**Kick-off: plasma treatment cell with a three-axis robot**

Firms that glue or print on plastic parts ask us for a stand-alone cell in which a robot passes an atmospheric plasma jet over the part, so that glue or ink holds. We build each cell to order, about 60 a year. Customers bring their own fixtures and often want small changes to the enclosure. It is a middle-priced product.

**Work.** Cartesian travel is 300 mm front to back, 320 mm sideways and 100 mm vertically, at 800 mm/s in plan and 320 mm/s vertically. The work table carries 11 kg, the tool mounting 6 kg. Parts are up to 80 mm high, and the jet works about 10 mm above them. Paths repeat within 0.1 mm. The tool must not fall when power goes.

**Operator.** He stands, loads by hand from the front without opening a door, and sees the work. The table lies 850 to 1050 mm above the floor. One emergency stop removes drive power and plasma through two channels (ISO 13850, IEC 60204-1).

**Place.** The cell stays within 1000 x 1000 mm of floor, 2000 mm of height and 200 kg, everything included. The room is an ordinary dry workshop. The jet makes ozone, which leaves through the customer's 100 mm extraction hose.

**Must take in.** The plasma generator (222 x 500 x 490 mm, 30 kg, 1 kVA, two-channel stop input) and its transformer (250 x 160 x 321 mm, 10 kg) are bought. A 24 mm hose brings high voltage and air to the jet, which we make. A 22-inch monitor with VESA 100 holes hangs outside. Mains is 230 V; the robot itself may draw 300 W.

**Means.** We have a general machine shop with sheet-metal work, welding and assembly. Foundries, extruders, plastics moulders, platers, painters, board assemblers and catalogue suppliers are within reach.

The designer's answer:

The cell has two jobs that hardly touch: an accurate small robot, and an enclosure that each customer wants a little different. I keep them apart. The robot is a closed unit that sets its own geometry; the cell only carries it, guards it and houses the plasma supply.

**Which axis carries what**

A single-column arm would leave the front most open. With 12.7 kg of head and tool at the far end of the travel, 427 mm from the column, the moment is 53 N m. On a 92 x 38 mm hollow column 258 mm tall, that tilts the top by 0.6 mrad, and the jet drops 0.25 mm there. A bridge on two columns avoids this.

The bridge could travel over a fixed table, but then beam, head and tool, about 18 kg, move on two sides that must stay in step. I let the table move front to back and the head move along a fixed beam. Either axis then moves 12.7 kg at most: 1.5 kg of table and saddle with 11 kg of work, or 6.7 kg of head with 6 kg of tool.

**Speed settles the drives**

At 800 mm/s a 12 mm lead screw turns at 4000 rpm, where a stepper has little torque left. An 18-tooth pulley of 3 mm pitch gives 54 mm a turn, so the motor runs at 890 rpm. There a 60 mm five-phase stepper gives 0.6 N m, or 0.6 / 0.0086 = 70 N. I allow 10 N for friction: 60 / 12.7 = 4.7 m/s². Full speed takes 68 mm, so both ramps fit in 300 mm.

The 9 mm belt is tensioned to 70 N in each run. At the 100 N peak, with the clamp close to the pulley, the tight run carries up to 70 + 100 = 170 N, just within the 180 N it is rated for. At standstill, though, the motor's 1.15 N m can pull 1.15 / 0.0086 = 134 N, and 204 N is too much. The drivers must therefore limit the current at low speed, so that the peak stays at 100 N; this has still to be set. A full motor step is 54 / 500 = 0.11 mm, more than the permitted error, so the drivers use microsteps.

If an axis runs away, ½ x 12.7 x 0.8² = 4 J goes into a urethane bumper. Over 8 mm that peaks at about 1.1 kN, since urethane stiffens. The bumpers stand in line with what strikes them.

The vertical axis needs force and must hold, so here a ball screw wins. A 42 mm motor drives it through a 40 to 32 tooth belt, 15 mm a motor turn and 1280 rpm at 320 mm/s. Its 0.35 N m gives about 130 N. Slide and tool weigh 8.5 kg, or 83 N; two springs lift 34 N at the top and 73 N at the bottom, so the motor holds 49 N at worst. The 0.5 N m power-off brake sits on the screw's upper end, on a milled bridge over the belt. On the motor it would act through the belt, and a broken belt would free the screw. On the screw it faces 83 x 0.012 / 2π = 0.16 N m even with both springs broken.

**Guides and structure**

The table runs on one wide 12 mm rail with two blocks. A second rail would resist roll better but needs another parallel seat. The head hangs forward with about 18 N m, so the beam has two 15 mm rails 58 mm apart: some 310 N on each pair of blocks. Every rail lies against a milled shoulder, and dowels locate the bed, columns, beam and head.

The base is sand cast in A356, with 5.5 mm side walls, a 6 mm top and 2 degrees of draft. From solid it would start as an 81 kg block, and sixty a year don't pay for a die-casting tool. The router then cuts only the rim, pads, window, column seats and holes. Table bed, columns and beam are 6063 extrusions, because their length is all one section; one column section serves both sides, turned end for end. Saddle, carriage, Z frame and slide are milled from 6061. The covers of the table's drive and of the head are bent from 1.2 mm steel and painted. Two loose bars beside the table stand 40 mm above the base, and at its lowest the jet clears them by only 3.8 mm, or 1.8 mm in the overtravel. Its plasma could melt acetal, so they too are milled from 6061.

**The jet**

An alumina tube with a wall of at least 4 mm insulates the copper electrode from the earthed body. Four 2 mm holes, leaning 25 degrees, make the air swirl round the arc, which leaves through a 4 mm copper mouthpiece. Mouthpiece and tip nut are changed together. The jet's holder has an earth screw of its own, apart from the arc's return.

**A cell that can vary**

A welded frame would be stiffer, but every customer's change would mean new drawings and paint. I use 38 mm slotted profile with bolted gussets, and 6 mm polycarbonate panes in the slots. The generator and transformer stand on a shelf low down, with 54 mm between the generator's top and the deck rails. The robot stands on the deck above, against two blocks. This puts the table at 937 mm.

The deck is 6 mm aluminium, held at its edges. If the loaded robot's 530 N stood on its centre, it would give about 2 mm. The robot's own base keeps the axes true, but the whole robot can sway a little.

The front stays open for loading. A clear guard ends 148 mm above the table, so an 80 mm part passes with 68 mm left for fixture and hands. The roof carries a 100 mm collar for the extraction.

**Electrics, assembly and service**

I buy the motors, brake, guides, screw, belts, 24 V supply and a two-channel safety relay. The relay cuts three separate motor feeds, sets the brake and opens both channels of the generator's stop input; only the start button resets it. Wires for the beam and the head climb inside the columns. The head's own harness arches over to a small board, so motor, brake and sensor unplug there. Leads from the axes have a spare turn in the base, so the chassis can be held aside while they are plugged in.

The order is shelf and posts, generator and transformer, then the deck; then the robot, built on the bench from base to table, bridge, head, jet and chassis, and lifted in from above. Panes slide down the posts, and the roof closes them in.

**Check against the brief**

- Travel 300 x 320 x 100 mm: met, with 2 mm more at each end.
- Speeds and payloads: the drives meet them by calculation, with 60 N left to accelerate 12.7 kg at 800 mm/s, and 130 N against 49 N at 320 mm/s. At the table's far edge 11 kg puts 108 x 0.11 = 12 N m on the single rail, still to be checked against its blocks' rating. The pull of the 24 mm hose on the head is still to be tested.
- Parts 80 mm high: met. The jet's tip moves from 11 to 111 mm above the table.
- Repeat within 0.1 mm: to be tested. The steppers have no encoders, so a lost step shows only at the next homing. The shutter will cut the drives at each loading, so the axes must home after it, and the test must include that.
- Tool held without power: met by the brake on the screw, which holds with a broken Z belt too. While the drives are on, the brake is open, and a belt that breaks then lets the tool sink until they are cut. A sensor on the screw must be added to cut them at once. To change that belt the brake must come off, so the tool is propped first.
- Table height, loading from the front and view of the work: met, with 937 mm, no door to open by hand and clear panes, though the 38 mm front rail crosses the view.
- Floor and height: met without the shutter. Over stop button, document pocket and monitor it is 888 deep, 872 wide and 1800 mm high, so the shutter may stand out at most 112 mm beyond the stop button.
- Mass: met by estimate, about 167 kg, with 33 kg left for the shutter; the four feet bear 100 kg each.
- Robot's 300 W: to be tested. Three drivers at up to 80 W and the rest take at most 24 x 11 = 264 W from the supply, which must then be 264 / 300 = 88% efficient. If it isn't, the drivers' current must come down.
- Two-channel stop: not yet shown. Either contact of the button drops the relay, but each motor feed passes only one of its outputs. Its data sheet must show two contacts in series behind each, and the level that ISO 13850 and IEC 60204-1 ask for; otherwise each feed needs a second relay's contact in series. Then it is to be proved on each cell.
- Generator, transformer, monitor and extraction hose: met, each has its place. Whether the hose draws off the ozone while the shutter is shut, and has cleared the cell before it opens, is to be tested.
- Wettable surface and life of the jet's tip: to be tested.
- Cost: not costed; the parts and hours have to be priced for 60 a year.

Two weak spots remain at the front. Safe loading is missed: the open front has no interlock, so a hand can reach moving parts. Every cell needs a clear powered shutter there, interlocked with drives and plasma and locked until the axes stand still, which opens by itself for loading and whose closing force and time have still to be worked out. A light curtain would stand too close: a hand at 2 m/s comes 0.34 m while an axis brakes from full speed in 0.17 s, and the table comes to 0.11 m behind the front. The jet's field lies from 70 mm behind the table's centre to 230 mm ahead of it. It misses the table's last 23 mm, and large work needs a fixture that overhangs at the front. The table's centre comes to 200 mm behind the front, so such work can stand out by 230 - 200 = 30 mm, and the shutter must close clear of it.

The shutter is not yet in the model that follows, and no cell is released without it.

design.py (build123d, millimetres) builds the pieces and their assembly, and ends with product, the parts list, where each made piece names the folder of its shop programs. Its other words: bodies: what moves as one, the first standing still; joins: how the copies of a body hold; joints: a tree, each at 0 in the pose drawn; couples: gears, screws, belts and cables; springs: their two ends; cables: drawn only; order: each copy with the way it comes from, and how far; show: about six seconds of the product at work; carries: the load of its use; yearly: how many are made in a year; spec: the ratings, loads, sizes and flows of such a product; drives: what moves each axis; tools: tool points with their payload; unit: two parts of one bought reducer or screw; tolerances: datums, sizes and fits that matter, by piece. Part 1 of 5:

FILE: design.py
"""Benchtop three-axis robot with a plasma jet, in a guarded cell of slotted aluminium profile."""
from contextlib import contextmanager
from math import acos, atan2, cos, hypot, pi, radians, sin, tan

from build123d import *


UP, DOWN, FRONT, BACK, RIGHT, LEFT = (0, 0, 1), (0, 0, -1), (1, 0, 0), (-1, 0, 0), (0, 1, 0), (0, -1, 0)
SIDES = (-1, 1)


def grid(xs, ys):
    return [(x, y) for x in xs for y in ys]


def pair(half, middle=0):
    return (middle - half, middle + half)


def row(count, pitch, middle=0):
    return [middle + (k - (count - 1) / 2) * pitch for k in range(count)]


# ---- Threads and screw heads
PITCH = {3: 0.5, 4: 0.7, 5: 0.8, 6: 1, 8: 1.25}
CLEARANCE = {3: 3.4, 4: 4.5, 5: 5.5, 6: 6.6, 8: 9}
COUNTERBORE = {3: 6.5, 4: 8, 5: 10, 6: 11, 8: 15}
CAP_HEAD = {3: 5.5, 4: 7, 5: 8.5, 6: 10, 8: 13}  # ISO 4762
BUTTON_HEAD = {4: (7.6, 2.2), 5: (9.5, 2.75), 6: (10.5, 3.3), 8: (14, 4.4)}  # ISO 7380
PAN_HEAD = {3: (5.6, 2.4), 4: (8, 3.1)}  # ISO 7045
SUNK_HEAD = 2.24  # ISO 10642, in diameters
KEY = {3: 2, 4: 2.5, 5: 3, 6: 4, 8: 5}
NUT = {4: (7, 3.2), 5: (8, 4.7), 6: (10, 5.2), 8: (13, 6.8)}  # ISO 4032
LOCK_T, WASHER_T = {4: 0.5, 6: 0.7}, {4: 0.8, 5: 1, 6: 1.6}  # DIN 6798, pressed flat, and ISO 7089
LEAD_IN, EDGE_BREAK = 0.5, 0.3
PRESS = 0.025  # of turned pins in reamed holes, as H7/s6: twice the tolerance of the hole
SMALL_DOWEL, LARGE_DOWEL = (4, 10), (6, 14)  # ISO 2338 m6 in H7
DOWEL_SLOT, DOWEL_PLAY = 1.5, 0.02  # the second dowel of a pair lies in a slot, which points at the first
FINE_PITCH = 1.5  # glands, bosses and the jet's large threads
RELIEF = 1.6  # width of the groove at a thread's end, in pitches
STANDOFF_D, STANDOFF_L = 4.2, 8  # self-clinching M3 standoff
CLINCH = {3: (4.2, 6.3, 1.5), 4: (5.4, 7.9, 2)}  # self-clinching nuts: hole, body and height

# ---- Cell frame
PROFILE, PROFILE_R, PROFILE_BORE, PORT_DEPTH = 38, 3, 6.8, 20
HALF = PROFILE / 2
SLOT_W, SLOT_LIP, SLOT_DEPTH, SLOT_INSIDE = 8.2, 4.5, 12.2, 20  # takes slot-8 nuts
CORNER_HOLE, CORNER_HOLE_AT, FLUTES = 4.2, 14.6, (8, 12.5)
POST_AT, POST_FOOT = 376, 28
INSIDE, OUTSIDE = POST_AT - HALF, POST_AT + HALF
SHELF_RAIL, DECK_RAIL, REAR_RAIL, FRONT_RAIL, TOP_RAIL = 164, 752, 1049, 1134, 1761  # heights of the rails' middles
POST_L = TOP_RAIL - HALF - POST_FOOT
PLATE_T = 6
SHELF_TOP, DECK_TOP = SHELF_RAIL + HALF + PLATE_T, DECK_RAIL + HALF + PLATE_T
PLATE_SCREWS = (-260, -130, 130, 260)
CABLE_HOLE, CABLE_HOLE_D = (-324, -95), 60  # way from the shelf to the deck
DRIVER_WAY = 10  # holes in the deck, through which a screwdriver reaches the front panel's screws
CUBE_BORE, CUBE_WALL = 20, 6
GUSSET, GUSSET_W, GUSSET_LEG, GUSSET_WEB, GUSSET_ACCESS = 76, 38, 6, 4, 24
NUT_PITCH = 38  # double slot nut
GUSSET_HOLES = pair(NUT_PITCH / 2, GUSSET / 2)
BRACKET_LEG, BRACKET_T, BRACKET_HOLE = 50, 5, 30
BLOCK_L, BLOCK_HOLES = 75, grid(pair(NUT_PITCH / 2), [0])  # screwed from under the deck
EARTH_BOLT = (254, -329)  # in the shelf
PANEL_T, PANEL_IN, PANEL_CORNER = 6, 11.5, 25  # panels reach PANEL_IN into the slots
TAPE = (8, 200, SLOT_W - PANEL_T)  # 3 mm foam tape on their edges, squeezed into the slots
PANEL_HALF, PANEL_AT = INSIDE + PANEL_IN, POST_AT + SLOT_W / 2
DUCT_AT, DUCT_PLATE, DUCT_T, DUCT_D, DUCT_H = (50, -28), (200, 240), 2, 100, 30
DUCT_SCREWS = grid(pair(85), pair(105))
GUARD_TOP, GUARD_EAR = FRONT_RAIL - HALF, 1085
GUARD_STEPS = ((0, 1085), (222, 1050), (310, 945))  # from this far off the middle, the lower edge is this high
GUARD_SCREWS = grid(pair(POST_AT), (985, 1065))
POCKET_X, POCKET_Z, POCKET_TOP, POCKET_FLOOR, POCKET_T = (-15, 320), (1135, 1306), 70, 25, 5
STRIP_Y, STRIP_H, STRIP_T, STRIP_ENDS = (-233, 196), 34, 8, (30, 14)
STAY_LEGS, STAY_W, STAY_T, STAY_HOLE, STAY_SLOT = (115, 48), 30, 3, 37, (60, 70)
TIE_MOUNT, TIE_MOUNTS, POST_BOLT = 25, grid((-97, 40), [1484]), (POST_AT, 1468)
STRIP_REAR, STRIP_FRONT = (-INSIDE + STAY_HOLE, REAR_RAIL), (POST_AT, FRONT_RAIL - HALF - STAY_HOLE)
STRIP_SPAN = hypot(STRIP_FRONT[0] - STRIP_REAR[0], STRIP_FRONT[1] - STRIP_REAR[1])
MONITOR_AT, MONITOR_SIZE, MONITOR_BACK, MONITOR_T = (-27, 1623), (510, 354), 29, 25
VESA = grid(pair(50), pair(50))  # VESA 100, M4
HANGER_T, HANGER_W = 3, 200
BOX_AT, BOX_SIZE, BOX_BASE, BOX_LID, BOX_WALL = (390, 1152), (64, 120), 23, 42, 3
BOX_FIXING, BOX_SCREWS, BOX_BUTTONS = grid([POST_AT - BOX_AT[0]], pair(NUT_PITCH / 2)), grid(pair(25), pair(53)), (17, -24)
BOX_GLAND = (16, 0)
GENERATOR_AT, GENERATOR_SIZE, GENERATOR_RECESS = (-191, -270), (222, 500, 490), 12
HOODS, HOOD, INSERT, SPARE_SOCKET = ((15, 382), (84, 382), (-42, 250)), (46, 60, 77), (30, 60), (-29, 120)
GENERATOR_PORTS = {"air": (20, 50), "mains": (80, 70)}
PLUG, CORD_GRIP = (34, 54), 30  # NEMA 6-15P: width and length of its body
PLUGS_AT = {"Generator's plug": (364, 75, 90),
            "Robot's plug": (-190, 335, 0), "Monitor's plug": (320, 170, -90)}
TRANSFORMER_AT = (118, 285)
INSERT_GRIP = 0.03

# ---- Robot base: origin on its centre line, in its top face
ROBOT_Y, FOOT_H, CHASSIS_T, BASE_H = -18, 10, 2, 115
BASE_X, BASE_HALF, BASE_DRAFT, BASE_R = (-232, 293), 248, 2, 8
BASE_WALL, BASE_TOP, CAST_R = 5.5, 6, 3
FRONT_OPENING, REAR_OPENING = (236, -9), (190, -40)  # half width, upper edge
TROUGH_X, TROUGH_HALF, TROUGH_DEPTH, PAD_H = (-218, 277), 62, 28, 2
BED_SCREWS, BED_DOWELS, PAD_D = grid((-112, 70, 232), pair(47)), grid((-85, 205), [47]), 16
BED_PADS = BED_SCREWS + BED_DOWELS
BED_DOWEL_HOLE = 5.98  # reamed under size, since these dowels stand in through holes
CHASSIS_SCREWS = grid((-220, 240), pair(236))
COLUMN_X, COLUMN_W, COLUMN_T, COLUMN_Z, COLUMN_R = -192, 92, 38, (-111, 243), 10
COLUMN_PORTS, COLUMN_BOLTS, COLUMN_WALL, COLUMN_WEB = (20, 72), (-89, -15), 5, 16
COLUMN_DOWELS, BEAM_DOWEL = grid(COLUMN_PORTS[1:], (-32, -104)), (COLUMN_PORTS[0], 8)  # on its inner face, and in its top
HARNESS_U, HARNESS_Z, HARNESS_D, HARNESS_WALL = 46, -52, 18, 13  # the harness's way into the columns
FLANGE_X, CHASSIS_NOSE = -229, (340, 231)
FEET = grid((-195, 255), pair(212))
SUPPLY_AT, SUPPLY_HOLES = (20, 150), grid(pair(75), pair(25))
RELAY_AT, RELAY, RELAY_TERMINALS, RELAY_RISE = (-112, 12), (111, 76, 45), (63, 14), 27  # the safety relay lies on its side
RELAY_HOLES, RELAY_FOOT, RELAY_FEET = grid(pair(43), [RELAY_RISE]), 24, grid([-15], pair(35))
FILTER_AT, FILTER_HOLES, EARTH_STUD = (-145, 150), grid([0], pair(30)), (-180, 95)
INLET_AT, INLET_CUT, INLET_HOLES = (150, -77), (27.5, 47.5), grid(pair(20), [0])  # IEC 60320 C14 with switch and fuse
INLET_MOUTH, INLET_PINS = (24.6, 16.6, -13.5), ((-7, -15.5), (7, -15.5), (0, -11.5))
FAN_AT, FAN_HOLES = (-140, -75), grid(pair(25), pair(25))
REAR_SOCKETS = ((-62, -62), (-62, -90))
BOARD_T = 1.6
DRIVER_SIZE, DRIVERS_AT, DRIVER_HOLES = (110, 70), grid(row(3, 125, 25), [-170]), grid(pair(50), pair(30))
MAIN_SIZE, MAIN_AT, MAIN_HOLES = (150, 100), (110, -30), grid(pair(70), pair(45))
KEYS_SIZE, KEYS_HOLES = (44, 100), grid(pair(17), pair(45))
MAIN_PLUGS = {"supply": (-55, 41), "fan": (-68, 22), "stop": (-68, 6), "jet": (-68, -20), "contacts": (-26, -20), "X drive": (-52, -43), "Y drive": (-26, -43),
              "Z drive": (0, -43), "brake": (17.5, -43), "Z home": (29, -43), "Y home": (42, -43), "X home": (55, -43), "pendant": (68, -28), "serial": (68, -13),
              "card": (67, 15), "panel": (48, 43)}
DRIVER_PLUGS, KEYS_PLUG = {"bus": (-22, 29), "motor": (8, -29)}, (0, -38)
SHEET_T = 1.2  # the painted covers; their bends have this radius too
PANEL_X, PANEL_W, PANEL_CREASE, PANEL_SLOPE, PANEL_REAR = 347, 234, -28, 16.6, 286
PANEL_SCREWS = grid([336], row(3, 200))
D_SUB = {15: (39.1, 33.3, 24.7), 25: (53, 47, 38.4)}  # IEC 60807-3: flange, screws, and the socket's shell
D_SUB_H, PORT_T = 7.9, 2
D_SUB_CUT, D_SUB_PLUG = (4.1, 3.5), (1.4, 1.3, 5.9)  # wider and higher than that shell: the standard cut-out, and the plug's shell with its length
FRONT_SOCKETS = {15: (-132.5, -59), 25: (-126, -96.5)}
PORT_SCREWS, PORT_PLATE = grid((-171, 0), (-96.5, -60)), ((-178, 7), (-105, -49))
CARD_AT, CARD_SLOT, CARD_SCREWS, CARD_COVER = (-49, -92), (56, 5), grid(pair(41), [0]), (73, 12, 12)
KEYPAD_AT = (317, 152)  # x and y of the middle of the panel board, on the slope
OVERLAY, OVERLAY_AT, OVERLAY_T = (50, 53), (0, -3.5), 0.5
DISPLAY, DISPLAY_AT, KEYS, LAMPS = (13, 20), (0, -5), grid(pair(8), [13]), grid(pair(8.5), [35])

# ---- Belt axes X and Y: x runs along the travel
X_TRAVEL, Y_TRAVEL, Z_TRAVEL, OVERTRAVEL, STOP_GAP = 300, 320, 100, 2, 0.5
FLOOR_T, DECK_H = 6, 25  # the bed's floor or the beam's web; top of the guide blocks
MOTOR_60, MOTOR_42 = (60, 56, 50, 36, 8, 4), (42, 60, 31, 22, 5, 3)  # frame, length, holes, pilot, shaft, thread
MOTOR_SHAFT, MOTOR_SLIDE, PILOT_PLAY, MOTOR_THREADS, BRAKE = 24, 4, 0.2, {4: 8, 3: 4.5}, (46, 25)
GT2, GT3 = (2, 0.254, 0.63, 0.75), (3, 0.381, 1.27, 1.14)  # toothed belts: pitch, land to cords, land to back, depth of a tooth
BELT_PITCH, BELT_LAND, BELT_T = GT3[:3]
BELT_W, BELT_Z = 9, 14.5
PULLEY_TEETH, PULLEY_Z, PULLEY_HUB = 18, 7.25, 6
PULLEY_R = PULLEY_TEETH * BELT_PITCH / (2 * pi) - BELT_LAND
IDLER_L, IDLER_BEARING, IDLER_PIN = 12, 11, (5, 24)  # it has as many teeth as the pulley
IDLER_NOSE, IDLER_PLAY = 0.3, 0.2  # its hub stands out so far at each end, and has this much room in the fork
IDLER_Z, BELT_MIDDLE = BELT_Z + (BELT_W - IDLER_L) / 2, BELT_Z + BELT_W / 2
FORK_X, FORK_HALF, FORK_WING, FORK_SCREWS, FORK_SLIDE = (-6, 12, 25), (5, 14), 10, grid([18.5], pair(9.5)), 4  # x: nose, throat and heel
TENSION_X, TENSION_HALF, TENSION_H, TENSION_SCREWS = (28, 36), 12.5, 20, grid([32], pair(7.5))
CLAMP_L, CLAMP_H, CLAMP_HALF, CLAMP_HOLES = 42, 18, 5.5, grid(pair(14), [0])
BELT_SQUEEZE, CLAMP_PLATE_T, CLAMP_SCREWS = 0.15, 3, grid(pair(6), [10])  # the belt's ends butt in the middle of the clamp
CLAMP_GROOVE, CLAMP_GROOVES = (2, 1.2), row(CLAMP_L // BELT_PITCH, BELT_PITCH)
BUMPER, BUMPER_STUD = (12, 20), 6  # urethane; 4 J squeeze it by 8 mm, with 1.1 kN
STOP_L, STOP_HALF, STOP_UPRIGHT, STOP_FOOT, STOP_HOLES = 25, 5.5, 8, {"X": 11, "Y": 7}, grid((12.5, 20.5), [0])
BUFFER_D, BUFFER_H = 10, 10
SENSOR_HOLES, SENSOR_BASE = grid(pair(9.5), [0]), 3
FLAG_T, FLAG_W, FLAG_BLADE, FLAG_FOOT, FLAG_HOLES, FLAG_RISE = 1, 11.5, 25, 15.4, (6, 12), 8
RAIL_PITCH, BLOCK_PLAY, SHOULDER = 40, 0.04, 2.5  # each rail, and each leading block, is pushed against a milled shoulder, this high and wide
WIDE_12 = (24, 8.5, 4, 40, 14, 3.4, 60, (28, 28, 3.6))  # MGW12H: rail width, height, screw; block width, top, gap, length, holes and their depth
MINI_15 = (15, 10, 3, 32, 16, 4, 42, (20, 25, 4))  # MGN15C, the same sizes

# ---- X unit
BED_X, BED_HALF, BED_WALL, BED_H, BED_RIM = (-216, 275), 60, 6, 36, 9
BED_Z = PAD_H - TROUGH_DEPTH
X_MOTOR, X_IDLER, X_RAIL, X_RAIL_L, X_BLOCKS, X_SENSOR = (-181, 21), 218, (45, -23), 440, 31, -190
X_PLINTH, SENSOR_LEAD = DECK_H - WIDE_12[4], (-209, X_RAIL[1])
X_CLAMP, X_STRIKER, X_STOP_Y, X_BUMPER_Z = -30, (6, 26), 43, 30  # the belt's clamp and the lug that meets the bumpers, on the saddle
X_COVER_HALF, X_COVER_H, X_SKIRT, X_COVER_SCREWS = 71, 24, 6, grid(pair(54.5), [32])
COVER_RIB = (480, 50, 4)  # so that the cover bears a hand
COVER_STUDS = grid((-180, -157), [59])
TABLE_X, TABLE, TABLE_LIP, TABLE_TOP = 195, (186, 174, 6), (12, 6), 58.5
TABLE_RELIEF = (28, 2)  # width and depth, beside each lip: the screws on the cover pass here
TABLE_SCREWS, TABLE_GRID, TABLE_DOWELS = grid(pair(45), pair(81)), grid(pair(75), row(3, 40)), grid(pair(75), [27.5])
SADDLE_DOWELS = grid(pair(30), [81])
SADDLE_L, SADDLE_WING, SADDLE_SEAT = 124, (37, 42.5), 7
SADDLE_TOP = TABLE_TOP - TABLE[2] - TABLE_LIP[1]

# ---- Y unit: y is the height over the beam's underside
BEAM_HALF, BEAM_H, BEAM_WALL, BEAM_REAR, BEAM_LIP = 286, 105, 4, -57, 34
BEAM_END, BEAM_FACE = BEAM_HALF - SHEET_T, BEAM_LIP + SHEET_T
BEAM_SLOTS, SLOT_H, FINGER_H, STRIP_3 = (17, 93), 9, 7, 3
Y_RAILS, Y_RAIL_L, Y_BLOCKS, Y_PLINTH, PLINTH_W = (24, 82), 440, 30, DECK_H - MINI_15[4], 17.5
Y_MOTOR, Y_IDLER, Y_SENSOR, Y_BUMPER_Z, HEAD_Y = (250, 52.5), -242, -234, 17, 13
CAP_FLANGE, CAP_SCREWS, STRIP_SCREWS = 26, grid((4.5, 100.5), (-52.5, 3)), (272, (35, 70))
MOTOR_COVER, MOTOR_COVER_SCREWS = (68, 88), grid(pair(25), pair(39))
BEAM_BOLTS = grid(pair(BASE_HALF + COLUMN_T / 2), [BEAM_REAR + u for u in COLUMN_PORTS])
BEAM_WAYS = grid(pair(BASE_HALF + COLUMN_T / 2), [BEAM_REAR + HARNESS_U - 4])  # for the leads from the columns
BEAM_DOWELS = grid(pair(BASE_HALF + BEAM_DOWEL[1]), [BEAM_REAR + BEAM_DOWEL[0]])
EYE_AT, EYE, EYE_T, EYE_SCREW = -18, (16, 20, 22), 2, 14  # the hose's tie eye on the beam: width, height and foot
BEAM_BOSS, BOSS_D, BOSS_H, BOSS_THREAD, GLAND_THREAD = (-242, -27), 36, 28, 20, 16
BOSS_SPIGOT, BOSS_BORE, BOSS_SOCKET = 10, 12, (11, 16)  # socket: depth of its thread, and of its bore
CARRIAGE_HALF, CARRIAGE_T, CARRIAGE_SEAT, CARRIAGE_TOP, FINGERS = 54, 6, 2.8, 39, pair(49)
CARRIAGE_DOWELS = grid([11], BEAM_SLOTS)

# ---- Head: origin at the foot of the Z frame's back
HEAD_RISE, HEAD_HALF, HEAD_FRONT, HEAD_REAR, HEAD_STEP, HEAD_Z = 10, 57, 85.5, (9, -51), 101, (3, 305)
HEAD_ARC, HEAD_ARC_R, HEAD_SCREWS, HEAD_BOSS = 33, 97, grid([22], (112, 221)), (6, 27)
FRAME_T, FRAME_H, FRAME_DEEP, FRAME_WALL, FRAME_LEDGE = 10, 227, 28, 6, (19, 215, 25)
FRAME_SCREWS = grid(FINGERS, [v - HEAD_RISE for v in BEAM_SLOTS])
FRAME_DOWELS = [(y, v - HEAD_RISE) for y, v in CARRIAGE_DOWELS]
Z_DOWN, Z_RAIL, Z_RAIL_L, Z_BLOCKS = 80, 113, 220, (113, 173)
SLIDE_X, SLIDE_T, SLIDE_HALF, SLIDE_Z, SLIDE_NECK, SLIDE_SHOULDER = FRAME_T + MINI_15[4], 12, 32, (-97, 189), 17, 165
RIB_T, RIB_FRONT, RIB_PLAY, SLIDE_LIP = 6, 58.5, 0.05, 20  # the slide is a channel; the foot and the nut's holder sit between its ribs
STOP_PIN, STOP_PIN_D, Z_SENSOR, SENSOR_PAD = (-23, 118), 5, (34.5, 200), 6
SCREW_X, SCREW_D, SCREW_LEAD, SCREW_END, BALL_NUT = 60, 12, 12, 35, (24, 40, 40, 30, 10)  # nut: body, length, flange, flats, thickness
NUT_HOLES = [(16 * sin(radians(a)), 16 * cos(radians(a))) for a in (30, 150, 210, 330)]
HOLDER_Z, HOLDER_HALF, HOLDER_FRONT, HOLDER_SCREWS, NUT_FLOAT = (131, 155), SLIDE_HALF - RIB_T - RIB_PLAY, 76, grid(pair(17), [149]), 0.6
HOUSING_H, HOUSING_FRONT, SCREW_BEARING = 18, 75, (8, 22, 7, 12.5)  # angular contact bearing 708
HOUSING_SCREWS, HOUSING_DOWELS, Z_PLATE_SCREWS = grid((5, 19), pair(25)), grid([5], pair(14)), grid((13, 33), pair(14))
CAP_GAP, CAP_SIZE, BEARING_CAP_SCREWS = 0.4, (30, 38), grid(pair(10.5, SCREW_X), pair(14))  # the bearings stand proud, so that the cap clamps them
Z_PLATE_T, Z_PLATE_HALF, Z_TEETH, Z_CENTRES, Z_BELT_W = 3, 26, (40, 32), 83.96, 9  # a belt of 120 teeth
Z_MOTOR_X, Z_PULLEY, LOCK_NUT = SCREW_X - Z_CENTRES, 7, (14, 6.5)
BRIDGE, BRIDGE_Z, BRIDGE_SEAT, BRIDGE_SCREWS = (18.5, 34, 20), (26, 32), 15, grid([SCREW_X], pair(27.5))  # half its length, width and passage; heights over the screw's housing
BRAKE_HOLES, BRAKE_SINK, BRAKE_BORE, BRAKE_HUB, HUB_Z = grid(pair(13.5), pair(13.5)), 3.2, (12.4, 14), (16, 12, 19), 25  # hub: collar, body, length
FOOT_TOP, FOOT_ROWS, FOOT_POCKET = -22, (-89, -30), ((48, 78), (-79, -40), 44)
FOOT_SCREWS, TOOL_SCREWS, TOOL_BOLT = grid(pair(14), FOOT_ROWS), grid(pair(14), FOOT_ROWS[:1]), (0, FOOT_ROWS[1])
JUNCTION_AT, JUNCTION_SIZE, JUNCTION_HOLES, JUNCTION_GAP = (39, 146), (72, 26), grid(pair(31), [0]), 5  # the head's board, behind the Z frame
JUNCTION_PLUGS = {"harness": (0, -6), "motor": (-11, 6), "brake": (8, 6), "home": (19, 6)}
TOOL_X, TOOL_T, TOOL_HALF, TOOL_TOP, TOOL_PILOT = 88, 8, 38, 290, (0, -73)
SPRINGS_X, SPRING_Y, SPRING_Z, SPRING = (32, 48), -39, (-89, 236), (1.3, 11, 145, 208)  # wire, outside, coils, free length
POST_D, POST_SEAT, POST_IN, POST_TIP, POST_GROOVE = 6, 5, 5.5, 4, (4, 1.6)
TOOL_POST_Z, TOOL_POST_SCREWS = (-19, 330), grid([0], (-7, 135, 260))
JET_PLATE, JET_PLATE_Z, JET_PLATE_SCREWS = (10, 60), (110, 250), grid([0], (212, 238))
JET_BOX, JET_BOX_Z, JET_BOX_SCREWS = (134, 56, 93), 108, grid(pair(18), (25, 70))
JET_POCKET, JET_LID_T, JET_LID_SCREWS = (((18, 64), (90, 126)), (21, 78), 44), 2, grid((6, 129.5), (7, 88))
JET_AXIS, JET_GLAND, JET_THREAD, HOSE_THREAD = 77, 114, 36, 25
HOLDER_BORE, HOLDER_THREADS, HOLDER_RUNOUT, JET_RETURN, JET_EARTH, HOSE = 20, (16, 10), 2.5, (108, 40), (50, 86), 24
LUG_T, LUG_L = 1, 17

# ---- Plasma jet
JET_HOUSING, JET_FLANGE, JET_SOCKET = (58, 101), (82, 8), 18
JET_BODY, JET_CONE, JET_TUBE, JET_TIP = (44, 62), 9, (25, 46), (24, 19, 22)
TIP_THREAD, TIP_PITCH, TIP_SPIGOT, TIP_SOCKET, TIP_HOLE, TIP_FLATS = 20, 1, 10, 12, 10, 13
JET_CHANNEL, JET_OUTLET, JET_SPIGOTS, JET_BORES, JET_WEB = 15, 4, (14, 12), (24, 14), 8
ELECTRODE_D, ELECTRODE_THREAD, ELECTRODE_TAIL, ELECTRODE_FLATS, ELECTRODE_NECK = 8, 5, 6.5, 7, 3
CERAMIC, CERAMIC_STEP = (26, 18, 70), 36
JET_SEAL, SEAL_GAP = (18, 2.5), 2  # an O-ring, squeezed by a fifth, holds the ceramic down and takes up its tolerance
SWIRL_L, SWIRL_HOLES, SWIRL_HOLE, SWIRL_CIRCLE, SWIRL_LEAN = 8, 4, 2, 5.8, 25
SWIRL_BOSS, SWIRL_SPOT = (9, 6), (3, 1)  # the spot faces' diameter, and their depth on the hole's axis
ROD_D, ROD_TIP, ROD_TUBE, ROD_KNURL = 6, (4, 14), 10, (2, 10)  # the contact rod's tip plugs into the lead's socket; its knurl grips the tube
SOCKET, SOCKET_SEAT, SOCKET_BORES = (7, 22, 15), 6.9, (5.2, 8, 30, 50)  # the socket's size and depth; in its carrier: its seat, the lead's hole, and the depths of the steps
CARRIER_D, CARRIER_FLANGE, CARRIER_AIR = 14, (23, 3.4), (8, 2, 8)  # air holes: number, size and circle

# ---- Work bars on the base
BAR_X, BAR, BAR_Y, BAR_CHAMFER, BAR_HOLES = (-156, 330), 40, (-142, 131), 4, (312, 145, -25)
TAB_X, TAB_LEG, TAB_T, TAB_HOLE = -109, 47, 5, 12


# ======== Features that the pieces share

CUT = Mode.SUBTRACT
STANDING = (Align.CENTER, Align.CENTER, Align.MIN)
HANGING = (Align.CENTER, Align.CENTER, Align.MAX)


def spot(way, level, point=(0, 0)):
    """A place on the face at `level` that looks along `way`; `point` gives the other two coordinates."""
    axis = [abs(w) for w in way].index(1)
    at = list(point)
    at.insert(axis, level)
    return Location(Plane(origin=at, x_dir=RIGHT if axis == 0 else FRONT, z_dir=way))


def spots(way, level, points):
    return [spot(way, level, point) for point in points]


def around(middle, points):
    return [(middle[0] + a, middle[1] + b) for a, b in points]


def outline(*corners):
    """A polygon; a corner's third number rounds it."""
    with BuildSketch() as shape:
        Polygon(*[corner[:2] for corner in corners], align=None)
        for a, b, radius in [corner for corner in corners if len(corner) == 3]:
            fillet(shape.vertices().sort_by_distance((a, b, 0))[0], radius)
    return shape.sketch


def panel(a, b, radius=0):
    """A rectangle between two spans."""
    corners = [(a[0], b[0]), (a[1], b[0]), (a[1], b[1]), (a[0], b[1])]
    return outline(*[(*corner, radius) if radius else corner for corner in corners])


def strip(t, *corners):
    """The section of bent sheet: the corners run along its outer face and turn left; a third number is the inner radius."""
    outer, inner = [], []
    for k, corner in enumerate(corners):
        legs = [(corners[j], corners[j + 1]) for j in (k - 1, k) if 0 <= j < len(corners) - 1]
        normals = [Vector(p[1] - q[1], q[0] - p[0]).normalized() for p, q in legs]
        shift = (normals[0] + normals[-1]) * (t / (1 + normals[0].dot(normals[-1])))
        outer.append((*corner[:2], *[r + t for r in corner[2:]]))
        inner.append((corner[0] + shift.X, corner[1] + shift.Y, *corner[2:]))
    return outline(*outer, *reversed(inner))


def prism(axis, span, sketch, mode=Mode.ADD):
    """Extrudes a sketch, drawn in the other two coordinates, along an axis."""
    plane, way = {"x": (Plane.YZ, FRONT), "y": (Plane.XZ, RIGHT), "z": (Plane.XY, UP)}[axis]
    extrude(Pos(Vector(way) * min(span)) * (plane * sketch), amount=abs(span[1] - span[0]), dir=way, mode=mode)


def block(x, y, z, mode=Mode.ADD):
    with Locations((min(x), min(y), min(z))):
        Box(abs(x[1] - x[0]), abs(y[1] - y[0]), abs(z[1] - z[0]), align=Align.MIN, mode=mode)


def turned(*corners, mode=Mode.ADD):
    """Revolves a section, given as diameter and height, about z."""
    revolve(Plane.XZ * outline(*[(d / 2, *rest) for d, *rest in corners]), Axis.Z, mode=mode)


def boss(way, level, points, d, height):
    with Locations(*spots(way, level, points)):
        Cylinder(d / 2, height, align=STANDING)


def hexagon(flats, z, mode=Mode.ADD):
    with BuildSketch() as shape:
        RegularPolygon(flats / 2, 6, major_radius=False)
    prism("z", z, shape.sketch, mode)


def slot(way, level, points, length, width, depth, turn=0):
    with BuildSketch() as shape:
        SlotCenterToCenter(length, width, rotation=turn)
    extrude([(at * shape.sketch).face() for at in spots(way, level, points)], amount=-depth, mode=CUT)


def drill(way, level, points, d, depth, point=False):
    """Holes; a blind one ends in the drill's 118 degree point."""
    with Locations(*spots(way, level, points)):
        Cylinder(d / 2, depth, align=HANGING, mode=CUT)
        if point:
            with Locations((0, 0, -depth)):
                Cone(0, d / 2, d / 2 / tan(radians(59)), align=HANGING, mode=CUT)


def tapped(way, level, points, m, depth):
    """Blind threads, drilled three pitches deeper."""
    drill(way, level, points, m, depth)
    drill(way, level, points, m - PITCH[m], depth + 3 * PITCH[m], point=True)


def counterbored(way, level, points, m, through, sink):
    drill(way, level, points, CLEARANCE[m], through)
    drill(way, level, points, COUNTERBORE[m], sink)


def countersunk(way, level, points, m, through):
    drill(way, level, points, CLEARANCE[m], through)
    with Locations(*spots(way, level, points)):
        Cone(0, SUNK_HEAD * m / 2, SUNK_HEAD * m / 2, align=HANGING, mode=CUT)


def dowel_holes(way, level, points, d, depth):
    """Blind reamed holes for the part of a dowel that is `depth` long."""
    drill(way, level, points, d, depth + 1, point=True)


def dowel_seats(way, level, points, d, depth, turn=0):
    """What goes over two dowels has a reamed hole and a slot."""
    dowel_holes(way, level, points[:1], d, depth)
    slot(way, level, points[1:], DOWEL_SLOT, d + DOWEL_PLAY, depth + 1, turn)


def spigot(d, pitch, z, length):
    """A male thread on a shoulder at z, with its relief and its chamfer; a negative length points down."""
    way, root = (1 if length > 0 else -1), d - 1.6 * pitch
    return [(root, z), (root, z + way * RELIEF * pitch), (d, z + way * RELIEF * pitch), (d, z + length - way * 0.8 * pitch), (root, z + length)]


# ======== The cell

def profile_section(fluted=False):
    mouth, lip, floor = SLOT_W / 2, HALF - SLOT_LIP, HALF - SLOT_DEPTH
    flank = [(HALF + 1, mouth), (lip, mouth), (lip, SLOT_INSIDE / 2), (lip - 2, SLOT_INSIDE / 2), (floor, mouth + 0.2)]
    groove = outline(*[(r, -t) for r, t in reversed(flank)], *flank)
    with BuildSketch() as section:
        RectangleRounded(PROFILE, PROFILE, PROFILE_R)
        Circle(PROFILE_BORE / 2, mode=CUT)
        with PolarLocations(0, 4):
            add(groove, mode=CUT)
            with Locations((CORNER_HOLE_AT, CORNER_HOLE_AT)):
                Circle(CORNER_HOLE / 2, mode=CUT)
            if fluted:
                with Locations(*[(HALF, side * at) for at in FLUTES for side in SIDES]):
                    Rectangle(1, 1, rotation=45, mode=CUT)
    return section.sketch


def make_post():
    with BuildPart() as post:
        prism("z", (0, POST_L), profile_section())
        chamfer([edge for end in post.faces().filter_by(Plane.XY) for edge in end.outer_wire().edges()], EDGE_BREAK)  # the sawn ends are deburred
        drill(DOWN, 0, [(0, 0)], 8, PORT_DEPTH)  # M8 for the levelling foot
        drill(UP, POST_L, [(0, 0)], 8, PORT_DEPTH)  # M8 for the corner cube
    return post.part


def make_rail():
    with BuildPart() as rail:
        prism("x", pair(INSIDE), profile_section(fluted=True))
    return rail.part


def make_top_rail():
    with BuildPart() as rail:
        prism("x", pair(INSIDE), profile_section(fluted=True))
        for side in SIDES:
            drill((side, 0, 0), side * INSIDE, [(0, 0)], 8, PORT_DEPTH)  # M8 for the corner cubes
    return rail.part


def make_locating_block():
    with BuildPart() as offcut:
        prism("x", pair(BLOCK_L / 2), profile_section(fluted=True))
    return offcut.part


def angle_section(leg, t):
    return outline((0, 0), (leg, 0), (leg, t), (t, t), (t, leg), (0, leg))


def make_rail_bracket():
    with BuildPart() as bracket:
        prism("z", pair(HALF), angle_section(BRACKET_LEG, BRACKET_T))
        for way in (LEFT, BACK):
            drill(way, 0, [(BRACKET_HOLE, 0)], CLEARANCE[6], BRACKET_T)
    return bracket.part


PLATE_HOLES = grid(PLATE_SCREWS, pair(POST_AT)) + grid(pair(POST_AT), PLATE_SCREWS)
BLOCKS_AT = (Pos(41, ROBOT_Y - BASE_HALF - HALF), Pos(COLUMN_X - HALF, ROBOT_Y - BASE_HALF - 4 - BLOCK_L / 2) * Rot(0, 0, 90))


def floor_plate():
    with BuildPart() as plate:
        with BuildSketch():
            Rectangle(2 * OUTSIDE, 2 * OUTSIDE)
            with Locations(*grid(pair(OUTSIDE), pair(OUTSIDE))):
                RectangleRounded(2 * PROFILE + 2, 2 * PROFILE + 2, 3, mode=CUT)  # round the posts
        extrude(amount=PLATE_T)
        countersunk(UP, PLATE_T, PLATE_HOLES, 6, PLATE_T)
    return plate.part


def make_shelf():
    plate = floor_plate()
    with BuildPart() as shelf:
        add(plate)
        drill(UP, PLATE_T, [EARTH_BOLT], CLEARANCE[6], PLATE_T)
    return shelf.part


def make_deck():
    plate = floor_plate()
    with BuildPart() as deck:
        add(plate)
        drill(UP, PLATE_T, [CABLE_HOLE], CABLE_HOLE_D, PLATE_T)
        drill(UP, PLATE_T, around((0, ROBOT_Y), PANEL_SCREWS), DRIVER_WAY, PLATE_T)
        drill(UP, PLATE_T, [tuple((at * Pos(*hole)).position)[:2] for at in BLOCKS_AT for hole in BLOCK_HOLES], CLEARANCE[6], PLATE_T)
    return deck.part


def clear_panel(height, lower=0, upper=0):
    """A pane that stands in the posts' slots; its corners are cut off to clear cubes, brackets and gussets."""
    edge = [(PANEL_HALF - lower, 0), (PANEL_HALF, lower), (PANEL_HALF, height - upper), (PANEL_HALF - upper, height)]
    edge = list(dict.fromkeys(edge))
    with BuildPart() as pane:
        prism("z", (0, PANEL_T), outline(*edge, *[(-x, y) for x, y in reversed(edge)]))
    return pane.part


def under(rail):
    return rail - HALF + PANEL_IN


def over(rail):
    return rail + HALF - SLOT_DEPTH


SIDE_PANEL_H, WINDOW_H = under(TOP_RAIL) - DECK_TOP, under(TOP_RAIL) - over(FRONT_RAIL)
UPPER_PANEL_H, MIDDLE_PANEL_H, LOWER_PANEL_H = under(TOP_RAIL) - over(REAR_RAIL), under(REAR_RAIL) - DECK_TOP, under(DECK_RAIL) - SHELF_TOP


def make_side_panel():
    return clear_panel(SIDE_PANEL_H, upper=PANEL_CORNER)


def make_front_window():
    return clear_panel(WINDOW_H, BRACKET_LEG + 35, PANEL_CORNER)


def make_upper_rear_panel():
    return clear_panel(UPPER_PANEL_H, BRACKET_LEG + 35, PANEL_CORNER)


def make_middle_rear_panel():
    return clear_panel(MIDDLE_PANEL_H)


def make_lower_rear_panel():
    height, notch, drop = LOWER_PANEL_H, PANEL_HALF - GUSSET - 40, GUSSET + PANEL_IN + 4
    edge = [(PANEL_HALF, 0), (PANEL_HALF, height - drop), (notch, height - drop, 8), (notch, height)]
    with BuildPart() as pane:  # notched round the gussets
        prism("z", (0, PANEL_T), outline(*edge, *[(-x, *rest) for x, *rest in reversed(edge)]))
    return pane.part


def make_roof():
    pane = clear_panel(2 * PANEL_HALF, PANEL_CORNER, PANEL_CORNER)
    with BuildPart() as roof:
        with Locations((0, -PANEL_HALF)):
            add(pane)
        drill(UP, PANEL_T, [DUCT_AT], DUCT_D - 4, PANEL_T)
        drill(UP, PANEL_T, around(DUCT_AT, DUCT_SCREWS), CLEARANCE[6], PANEL_T)  # wide, so that the pane can grow
    return roof.part


def make_duct_plate():
    with BuildPart() as plate:
        with BuildSketch():
            RectangleRounded(*DUCT_PLATE, 4)
            Circle(DUCT_D / 2 - 2, mode=CUT)
            with Locations(*DUCT_SCREWS):
                Circle(CLEARANCE[5] / 2, mode=CUT)
        extrude(amount=DUCT_T)
    return plate.part


def make_duct_collar():
    with BuildPart() as collar:  # takes a 100 mm extraction hose
        turned((DUCT_D - 4, 0), (DUCT_D, 0), (DUCT_D, DUCT_H), (DUCT_D - 4, DUCT_H))
    return collar.part


def make_front_guard():
    (_, middle), (inner, step), (outer, foot) = GUARD_STEPS
    edge = [(inner, middle, 6), (inner, step, 4), (outer, step, 6), (outer, foot, 4), (OUTSIDE, foot, 4), (OUTSIDE, GUARD_EAR, 4),
            (INSIDE - 2, GUARD_EAR, 6), (INSIDE - 2, GUARD_TOP, 4)]
    edge = [(y, z - foot, r) for y, z, r in edge]
    with BuildPart() as guard:
        prism("z", (0, PANEL_T), outline(*edge, *[(-y, z, r) for y, z, r in reversed(edge)]))
        drill(UP, PANEL_T, around((0, -foot), GUARD_SCREWS), 8.5, PANEL_T)  # wide, so that the pane can grow
    return guard.part


POCKET_H, POCKET_W = POCKET_Z[1] - POCKET_Z[0], POCKET_X[1] - POCKET_X[0]


def make_pocket_cheek():
    with BuildPart() as cheek:
        prism("z", (0, POCKET_T), outline((0, 0), (POCKET_FLOOR, 0), (POCKET_TOP - POCKET_T, POCKET_H), (0, POCKET_H)))
    return cheek.part


def make_pocket_floor():
    with BuildPart() as floor:
        block((0, POCKET_W - 2 * POCKET_T), (0, POCKET_FLOOR), (0, POCKET_T))
    return floor.part


def make_pocket_front():
    height = hypot(POCKET_H, POCKET_TOP - POCKET_T - POCKET_FLOOR)
    with BuildPart() as front:
        prism("z", (0, POCKET_T), outline((0, 0), (POCKET_W, 0), (POCKET_W, height, 3), (0, height, 3)))
    return front.part


def make_guide_strip():
    with BuildPart() as guide:
        block((-STRIP_ENDS[0], STRIP_SPAN + STRIP_ENDS[1]), pair(STRIP_T / 2), pair(STRIP_H / 2))
        drill(RIGHT, STRIP_T / 2, grid((0, STRIP_SPAN), [0]), 8.5, STRIP_T)  # wide, so that the strip can grow
    return guide.part


def make_strip_stay():
    with BuildPart() as stay:
        prism("z", pair(STAY_W / 2), strip(STAY_T, (0, STAY_LEGS[1]), (0, 0, 4), (STAY_LEGS[0], 0)))
        slot(LEFT, 0, [(STAY_SLOT[0], 0)], STAY_SLOT[1] - CLEARANCE[6], CLEARANCE[6], STAY_T)  # sets the width between the strips
        drill(BACK, 0, [(STAY_HOLE, 0)], CLEARANCE[6], STAY_T)
    return stay.part


HANGER_DROP = TOP_RAIL + HALF - MONITOR_AT[1]


def make_monitor_hanger():
    with BuildPart() as hanger:  # hooks over the top rail
        prism("y", pair(HANGER_W / 2), strip(HANGER_T, (HANGER_T, -65), (HANGER_T, HANGER_DROP + HANGER_T, PROFILE_R), (2 - PROFILE, HANGER_DROP + HANGER_T)))
        drill(BACK, 0, VESA, CLEARANCE[4], HANGER_T)
        drill(UP, HANGER_DROP + HANGER_T, grid([-HALF], pair(NUT_PITCH / 2)), CLEARANCE[6], HANGER_T)
    return hanger.part


def bar_section():
    edge = [(BAR / 2 - BAR_CHAMFER, 0), (BAR / 2, BAR_CHAMFER), (BAR / 2, BAR - BAR_CHAMFER), (BAR / 2 - BAR_CHAMFER, BAR)]
    return outline(*edge, *[(-y, z) for y, z in reversed(edge)])


def make_work_bar():
    with BuildPart() as bar:
        prism("x", BAR_X, bar_section())
        counterbored(UP, BAR, grid(BAR_HOLES, [0]), 6, BAR, 12)
        tapped(UP, BAR, [(TAB_X, 0)], 6, 18)
    return bar.part


def make_bar_tab():
    with BuildPart() as tab:
        prism("z", pair(HALF), angle_section(TAB_LEG, TAB_T))
        drill(LEFT, 0, [(BAR / 2 + 4, 0)], CLEARANCE[6], TAB_T)
        drill(BACK, 0, [(TAB_LEG - BAR / 2, 0)], TAB_HOLE, TAB_T)
    return tab.part


# ======== The robot's base

DRAFT = tan(radians(BASE_DRAFT))
COLUMN_HOLES = grid([COLUMN_X + u for u in COLUMN_PORTS], COLUMN_BOLTS)
COLUMN_SEAT = (COLUMN_X + 2, COLUMN_X + COLUMN_W - 2)


def motor_window():
    return panel(pair(34, X_MOTOR[0]), (-32, X_MOTOR[1] + 33), 7)


def drafted(plan, z):
    """A solid between two heights; plan(lean) is its outline where the walls have leant in by so much."""
    with BuildPart() as solid:
        loft([(Pos(0, 0, level) * plan((level - z[0]) * DRAFT)).face() for level in z], ruled=True)
    return solid.part


def base_outside(lean):
    return panel((BASE_X[0] + lean, BASE_X[1] - lean), pair(BASE_HALF - lean), BASE_R)


def base_inside(lean):
    """The hollow: on each side a boss and a rib for the chassis, and two ribs for the column's bolts."""
    rear, front, side = BASE_X[0] + BASE_WALL + lean, BASE_X[1] - BASE_WALL - lean, BASE_HALF - BASE_WALL - lean
    corner, rib, r = 12, 8 + lean, CAST_R + 1
    edge = [(rear, side - corner, r), (rear + corner, side - corner, r + 2), (rear + corner, side, r)]
    for x in [COLUMN_X + u for u in COLUMN_PORTS] + [CHASSIS_SCREWS[-1][0]]:
        edge += [(x - rib, side, r), (x - rib, side - corner, r + 2), (x + rib, side - corner, r + 2), (x + rib, side, r)]
    edge.append((front, side, r))
    return outline(*[(x, -y, r) for x, y, r in edge], *reversed(edge))


def trough(wall):
    """The X unit's trough, grown by a wall."""
    with BuildPart() as solid:
        add(drafted(lambda lean: panel((TROUGH_X[0] - wall * 2 - lean, TROUGH_X[1] + wall * 2 + lean), pair(TROUGH_HALF + wall + lean), CAST_R + 2 + wall),
                    (-TROUGH_DEPTH - wall, 1)))
        fillet(solid.edges().group_by(Axis.Z)[0], CAST_R + wall)
    return solid.part


def base_skin():
    with BuildPart() as solid:
        add(drafted(base_outside, (-BASE_H, 0)))
        fillet(solid.edges().group_by(Axis.Z)[-1], BASE_R - 0.5)
        add(trough(0), mode=CUT)
    return solid.part


def base_casting():
    """The base before its holes are cut."""
    with BuildPart() as hollow:
        add(drafted(base_inside, (-BASE_H, -BASE_TOP)))
        fillet(hollow.edges().group_by(Axis.Z)[-1], CAST_R)
        add(trough(BASE_TOP), mode=CUT)
        root = TROUGH_HALF + BASE_TOP + TROUGH_DEPTH * DRAFT
        for side in SIDES:  # a cove where the trough meets the top
            cove = [(root - 2, 1), (root + 8, 1), (root + 8, 0.2), (root + 0.2, -0.3, CAST_R), (root - 0.5, -8), (root - 2, -8)]
            prism("x", BASE_X, outline(*[(side * y, z - BASE_TOP, *r) for y, z, *r in cove]), CUT)
    skin = base_skin()
    with BuildPart() as base:
        add(skin)
        add(hollow.part, mode=CUT)
        for (half, top), x in ((FRONT_OPENING, (TROUGH_X[1] + BASE_TOP, BASE_X[1] + 1)), (REAR_OPENING, (BASE_X[0] - 1, TROUGH_X[0]))):
            lean = (BASE_H + top) * DRAFT
            prism("x", x, outline((-half - lean, -BASE_H), (half + lean, -BASE_H), (half, top, CAST_R), (-half, top, CAST_R)), CUT)
        boss(UP, -TROUGH_DEPTH, BED_PADS, PAD_D, PAD_H)
        for side in SIDES:  # the columns' seats
            block(COLUMN_SEAT, (side * (BASE_HALF - BASE_WALL), side * BASE_HALF), (-BASE_H, -BASE_R))
    return base.part


def make_base():
    casting = base_casting()
    with BuildPart() as base:
        add(casting)
        prism("z", (-TROUGH_DEPTH - BASE_TOP - 1, BED_Z), motor_window(), CUT)
        drill(UP, BED_Z, BED_SCREWS, 4, PAD_H + BASE_TOP)
        drill(UP, BED_Z, BED_DOWELS, BED_DOWEL_HOLE, PAD_H + BASE_TOP)
        tapped(DOWN, -BASE_H, CHASSIS_SCREWS, 5, 12)
        for side in SIDES:
            drill((0, side, 0), side * BASE_HALF, COLUMN_HOLES, 8, 24)
            dowel_holes((0, side, 0), side * BASE_HALF, around((COLUMN_X, 0), COLUMN_DOWELS), LARGE_DOWEL[0], LARGE_DOWEL[1] / 2)
            drill((0, side, 0), side * BASE_HALF, [(COLUMN_X + HARNESS_U, HARNESS_Z)], HARNESS_D, 12)
    return base.part


def d_sub_shell(pins, more=(0, 0)):
    """The socket's shell, or an outline that is so much wider and higher; the width holds over the two upper corners."""
    half, rise, r, lean = (D_SUB[pins][2] + more[0]) / 2, (D_SUB_H + more[1]) / 2, 2.5 + more[1] / 4, radians(10)
    upper = half + r * (1 / tan(pi / 4 - lean / 2) - 1)
    lower = upper - 2 * rise * tan(lean)
    return outline((-lower, -rise, r), (lower, -rise, r), (upper, rise, r), (-upper, rise, r))


def d_sub_screws(pins, at=(0, 0)):
    return around(at, grid(pair(D_SUB[pins][1] / 2), [0]))


def d_sub_opening(pins, at, x):
    """The standard cut-out for a socket behind the panel, open to its screws' holes."""
    prism("x", x, Pos(*at) * d_sub_shell(pins, D_SUB_CUT), CUT)
    slot(FRONT, max(x), [at], D_SUB[pins][1], 3.2, abs(x[1] - x[0]))


BOARD_HOLES = [hole for at in DRIVERS_AT for hole in around(at, DRIVER_HOLES)] + around(MAIN_AT, MAIN_HOLES)
CHASSIS_NUTS = FEET + PANEL_SCREWS + around(FILTER_AT, FILTER_HOLES)
CHASSIS_HOLES = around(SUPPLY_AT, SUPPLY_HOLES) + around(RELAY_AT, RELAY_FEET)
FLOOR_Z = -BASE_H - CHASSIS_T

def make_chassis():
    half, flange, relief = BASE_HALF - 1, REAR_OPENING[0] - 2, FLANGE_X + 3.5 * CHASSIS_T
    edge = [(CHASSIS_NOSE[0], CHASSIS_NOSE[1], 3), (BASE_X[1] - 1, CHASSIS_NOSE[1]), (BASE_X[1] - 1, half, BASE_R), (BASE_X[0] + 1, half, BASE_R),
            (BASE_X[0] + 1, flange + CHASSIS_T), (relief, flange + CHASSIS_T)]
    wall = (FLANGE_X, FLANGE_X + CHASSIS_T)
    with BuildPart() as chassis:
        prism("z", (FLOOR_Z, -BASE_H), outline(*edge, *[(x, -y, *r) for x, y, *r in reversed(edge)]))
        prism("y", pair(flange), strip(CHASSIS_T, (FLANGE_X, REAR_OPENING[1] - 1), (FLANGE_X, FLOOR_Z, CHASSIS_T), (relief, FLOOR_Z)))
        drill(UP, -BASE_H, CHASSIS_SCREWS, CLEARANCE[5] + 0.5, CHASSIS_T)
        drill(UP, -BASE_H, CHASSIS_NUTS, CLINCH[4][0], CHASSIS_T)
        drill(UP, -BASE_H, CHASSIS_HOLES, CLEARANCE[4], CHASSIS_T)
        drill(UP, -BASE_H, BOARD_HOLES, STANDOFF_D, CHASSIS_T)
        drill(UP, -BASE_H, [EARTH_STUD], 4, CHASSIS_T)
        slot(UP, -BASE_H, grid([255], row(24, 12)), 40, 4, CHASSIS_T)  # cooling air comes in here
        prism("x", wall, panel(pair(INLET_CUT[0] / 2, INLET_AT[0]), pair(INLET_CUT[1] / 2, INLET_AT[1]), 2), CUT)
        drill(BACK, FLANGE_X, around(INLET_AT, INLET_HOLES), CLINCH[3][0], CHASSIS_T)
        drill(BACK, FLANGE_X, around(FAN_AT, FAN_HOLES), CLEARANCE[4], CHASSIS_T)
        for z in row(7, 7.5):  # the fan's grille
            slot(BACK, FLANGE_X, [(FAN_AT[0], FAN_AT[1] + z)], round(2 * (26 ** 2 - z ** 2) ** 0.5), 4.5, CHASSIS_T)
        for at in REAR_SOCKETS:
            d_sub_opening(15, at, wall)
    return chassis.part


def make_relay_bracket():
    t = CHASSIS_T
    with BuildPart() as bracket:
        prism("y", pair(RELAY_HOLES[1][0] + 8), strip(t, (-RELAY_FOOT, 0), (0, 0, t), (0, RELAY_RISE + RELAY[2] / 2)))
        drill(UP, t, RELAY_FEET, CLINCH[4][0], t)
        drill(FRONT, 0, RELAY_HOLES, CLINCH[4][0], t)
    return bracket.part


SLOPE = tan(radians(PANEL_SLOPE))
KEYPAD = Pos(*KEYPAD_AT, PANEL_CREASE + (PANEL_X - KEYPAD_AT[0]) * SLOPE) * Rot(0, PANEL_SLOPE, 0)


def keypad_openings(t):
    with Locations(DISPLAY_AT):
        Box(DISPLAY[0] + 0.6, DISPLAY[1] + 0.6, 2 * t, mode=CUT)
    with Locations(*KEYS):
        Cylinder(3.8, 2 * t, mode=CUT)


def make_front_panel():
    t, bottom = SHEET_T, FLOOR_Z - SHEET_T
    face = PANEL_W - 2 * t
    section = strip(t, (PANEL_X - 18, bottom), (PANEL_X, bottom, t), (PANEL_X, PANEL_CREASE, t), (PANEL_REAR, PANEL_CREASE + (PANEL_X - PANEL_REAR) * SLOPE))
    top = [(x, PANEL_CREASE + (PANEL_X - x) * SLOPE - t - 0.3) for x in (PANEL_X - 3 * t, PANEL_REAR)]
    cheek = outline((top[0][0], bottom + 2 * t), (top[0][0], PANEL_CREASE - 2 * t), *top, (PANEL_REAR, 0.5 - BASE_H), (BASE_X[1] + 1, 0.5 - BASE_H), (BASE_X[1] + 1, bottom + 2 * t))
    with BuildPart() as front:
        prism("y", pair(face), section)
        with Locations(KEYPAD):  # the slope reaches over the cheeks
            block((-PANEL_REAR + KEYPAD_AT[0] - 60.5, 27), (-PANEL_W - KEYPAD_AT[1], PANEL_W - KEYPAD_AT[1]), (-t, 0))
        prism("z", (bottom + 2 * t, PANEL_CREASE - 2 * t), strip(t, (top[0][0], -PANEL_W), (PANEL_X, -PANEL_W, t), (PANEL_X, PANEL_W, t), (top[0][0], PANEL_W)))
        for side in SIDES:
            prism("y", (side * PANEL_W, side * (PANEL_W - t)), cheek)
        drill(DOWN, bottom, PANEL_SCREWS, CLEARANCE[4], t)
        drill(FRONT, PANEL_X, PORT_SCREWS + around(CARD_AT, CARD_SCREWS), CLEARANCE[3], t)
        drill(FRONT, PANEL_X, [(-163, -109)], 4, t)
        for at, (wide, high) in ((FRONT_SOCKETS[25], (64, 11)), (FRONT_SOCKETS[15], (44, 18)), (CARD_AT, (CARD_SLOT[0] + 2, CARD_SLOT[1] + 2))):
            block((PANEL_X - t, PANEL_X), pair(wide / 2, at[0]), pair(high / 2, at[1]), CUT)
        with Locations(KEYPAD):
            keypad_openings(t)
            drill(UP, 0, LAMPS, 5.4, t)
            drill(UP, 0, KEYS_HOLES, STANDOFF_D, t)
    return front.part


def make_keypad_overlay():
    with BuildPart() as overlay:
        with BuildSketch():
            with Locations(OVERLAY_AT):
                RectangleRounded(*OVERLAY, 4)
        extrude(amount=OVERLAY_T)
        keypad_openings(OVERLAY_T)
    return overlay.part


def make_port_plate():
    with BuildPart() as plate:
        prism("x", (-PORT_T, 0), panel(*PORT_PLATE, 2))
        drill(FRONT, 0, PORT_SCREWS, CLINCH[3][0], PORT_T)
        drill(FRONT, 0, around(CARD_AT, CARD_SCREWS), CLEARANCE[3], PORT_T)
        block((-PORT_T, 0), pair(CARD_SLOT[0] / 2, CARD_AT[0]), pair(CARD_SLOT[1] / 2, CARD_AT[1]), CUT)
        for pins, at in FRONT_SOCKETS.items():
            d_sub_opening(pins, at, (-PORT_T, 0))
    return plate.part


def make_card_cover():
    wide, high, deep = CARD_COVER
    with BuildPart() as cover:
        prism("z", (0, deep), panel(pair(wide / 2), pair(high / 2), 1))
        prism("z", (0, 1.5), panel(pair(CARD_SCREWS[1][0] + 4), pair(high / 2), 4))
        prism("z", (0, deep - 1.5), panel(pair(wide / 2 - 1.5), pair(high / 2 - 1.5), 3), CUT)  # room for the card
        drill(UP, 1.5, CARD_SCREWS, CLEARANCE[3], 1.5)
    return cover.part


def circuit_board(size, holes):
    with BuildPart() as board:
        with BuildSketch():
            Rectangle(*size)
            with Locations(*holes):
                Circle(1.6, mode=CUT)
        extrude(amount=BOARD_T)
    return board.part


def make_main_board():
    return circuit_board(MAIN_SIZE, MAIN_HOLES)


def make_driver_board():
    return circuit_board(DRIVER_SIZE, DRIVER_HOLES)


def make_panel_board():
    return circuit_board(KEYS_SIZE, KEYS_HOLES)


def make_head_board():
    return circuit_board(JUNCTION_SIZE, JUNCTION_HOLES)


# ======== What the two belt axes share

def rail_holes(length):
    return row(round((length + RAIL_PITCH / 2 - 1) / RAIL_PITCH - 0.25), RAIL_PITCH)


def block_holes(guide, middles):
    along, across, _ = guide[7]
    return [hole for at in middles for hole in around(at, grid(pair(along / 2), pair(across / 2)))]


def motor_holes(motor, at=(0, 0)):
    return around(at, grid(pair(motor[2] / 2), pair(motor[2] / 2)))


def motor_seat(motor, at, top):
    """Slots in which the motor slides to tension its belt."""
    slot(UP, top, [at], MOTOR_SLIDE, motor[3] + 0.4, top)
    slot(UP, top, motor_holes(motor, at), MOTOR_SLIDE, CLEARANCE[motor[5]], top)


def motor_register(motor, at, top):
    """The pilot locates the motor; the idler tensions the belt."""
    drill(UP, top, [at], motor[3] + PILOT_PLAY, top)
    drill(UP, top, motor_holes(motor, at), CLEARANCE[motor[5]], top)


def idler_place(motor, x):
    """The idler's fork, with its x pointing away from the motor."""
    return Pos(x, motor[1]) * Rot(0, 0, 180 * (x < motor[0]))


def stop_places(y, struck, middle, travel):
    """Both stops of an axis, with x pointing outward from each upright's face; `struck` is the span of what meets the bumpers."""
    reach = travel / 2 + OVERTRAVEL + STOP_GAP + BUMPER[1]
    return [Pos(middle + end + side * reach, y) * Rot(0, 0, 90 - 90 * side) for side, end in zip(SIDES, struck)]


def floor_threads(idler, stops):
    """The M4 threads for the fork, the tension block and the stops."""
    sets = [(idler, FORK_SCREWS + TENSION_SCREWS)] + [(stop, STOP_HOLES) for stop in stops]
    drill(UP, FLOOR_T, [tuple((at * Pos(*hole)).position)[:2] for at, points in sets for hole in points], 4, FLOOR_T)


def flag_screws(y):
    return grid([y - FLAG_T / 2 + hole for hole in FLAG_HOLES], [DECK_H + CARRIAGE_T / 2])


CLAMP_Z, CLAMP_SEAT = (DECK_H - CLAMP_H, DECK_H), PULLEY_R + BELT_T - BELT_SQUEEZE


def make_belt_clamp():
    wide, deep = CLAMP_GROOVE
    with BuildPart() as clamp:  # stands inside the belt's loop; the plate squeezes the belt until it seats on the ledge under it
        block(pair(CLAMP_L / 2), (-CLAMP_HALF, PULLEY_R), CLAMP_Z)
        block(pair(CLAMP_L / 2), (PULLEY_R, CLAMP_SEAT), (CLAMP_Z[0], BELT_Z - wide / 2 - 0.2))
        slot(RIGHT, PULLEY_R, grid(CLAMP_GROOVES, [BELT_Z + BELT_W]), 2 * BELT_W, wide, deep, 90)  # seven teeth of each end
        tapped(UP, DECK_H, CLAMP_HOLES, 4, 11)
        tapped(RIGHT, CLAMP_SEAT, CLAMP_SCREWS, 3, 8)
    return clamp.part


def make_clamp_plate():
    with BuildPart() as plate:
        prism("y", (0, CLAMP_PLATE_T), panel(pair(CLAMP_L / 2), (CLAMP_Z[0], CLAMP_Z[1] - 0.3), 1))
        drill(RIGHT, CLAMP_PLATE_T, CLAMP_SCREWS, CLEARANCE[3], CLAMP_PLATE_T)
    return plate.part


FORK_GAP, FORK_TOP = pair(IDLER_L / 2 + IDLER_NOSE + IDLER_PLAY / 2, BELT_MIDDLE), FLOOR_T + IDLER_PIN[1]


def make_idler_fork():
    (nose, throat, heel), (tongue, wing) = FORK_X, FORK_HALF
    with BuildPart() as fork:  # holds the idler's pin at both ends, and slides on its screws
        edge = [(nose, tongue, 3), (throat, tongue, 3.2), (throat, wing, 1), (heel, wing, 1)]
        prism("z", (FLOOR_T, FLOOR_T + FORK_WING), outline(*[(x, -y, r) for x, y, r in edge], *reversed(edge)))
        prism("z", (FLOOR_T, FORK_TOP), outline((nose, -tongue, 3), (heel, -tongue), (heel, tongue), (nose, tongue, 3)))
        block((nose, throat), pair(wing), FORK_GAP, CUT)
        drill(UP, FORK_TOP, [(0, 0)], IDLER_PIN[0], IDLER_PIN[1])
        slot(UP, FLOOR_T + FORK_WING, FORK_SCREWS, FORK_SLIDE, CLEARANCE[4], FORK_WING)
        drill(FRONT, heel, [(0, BELT_MIDDLE)], 4, heel - throat)
    return fork.part
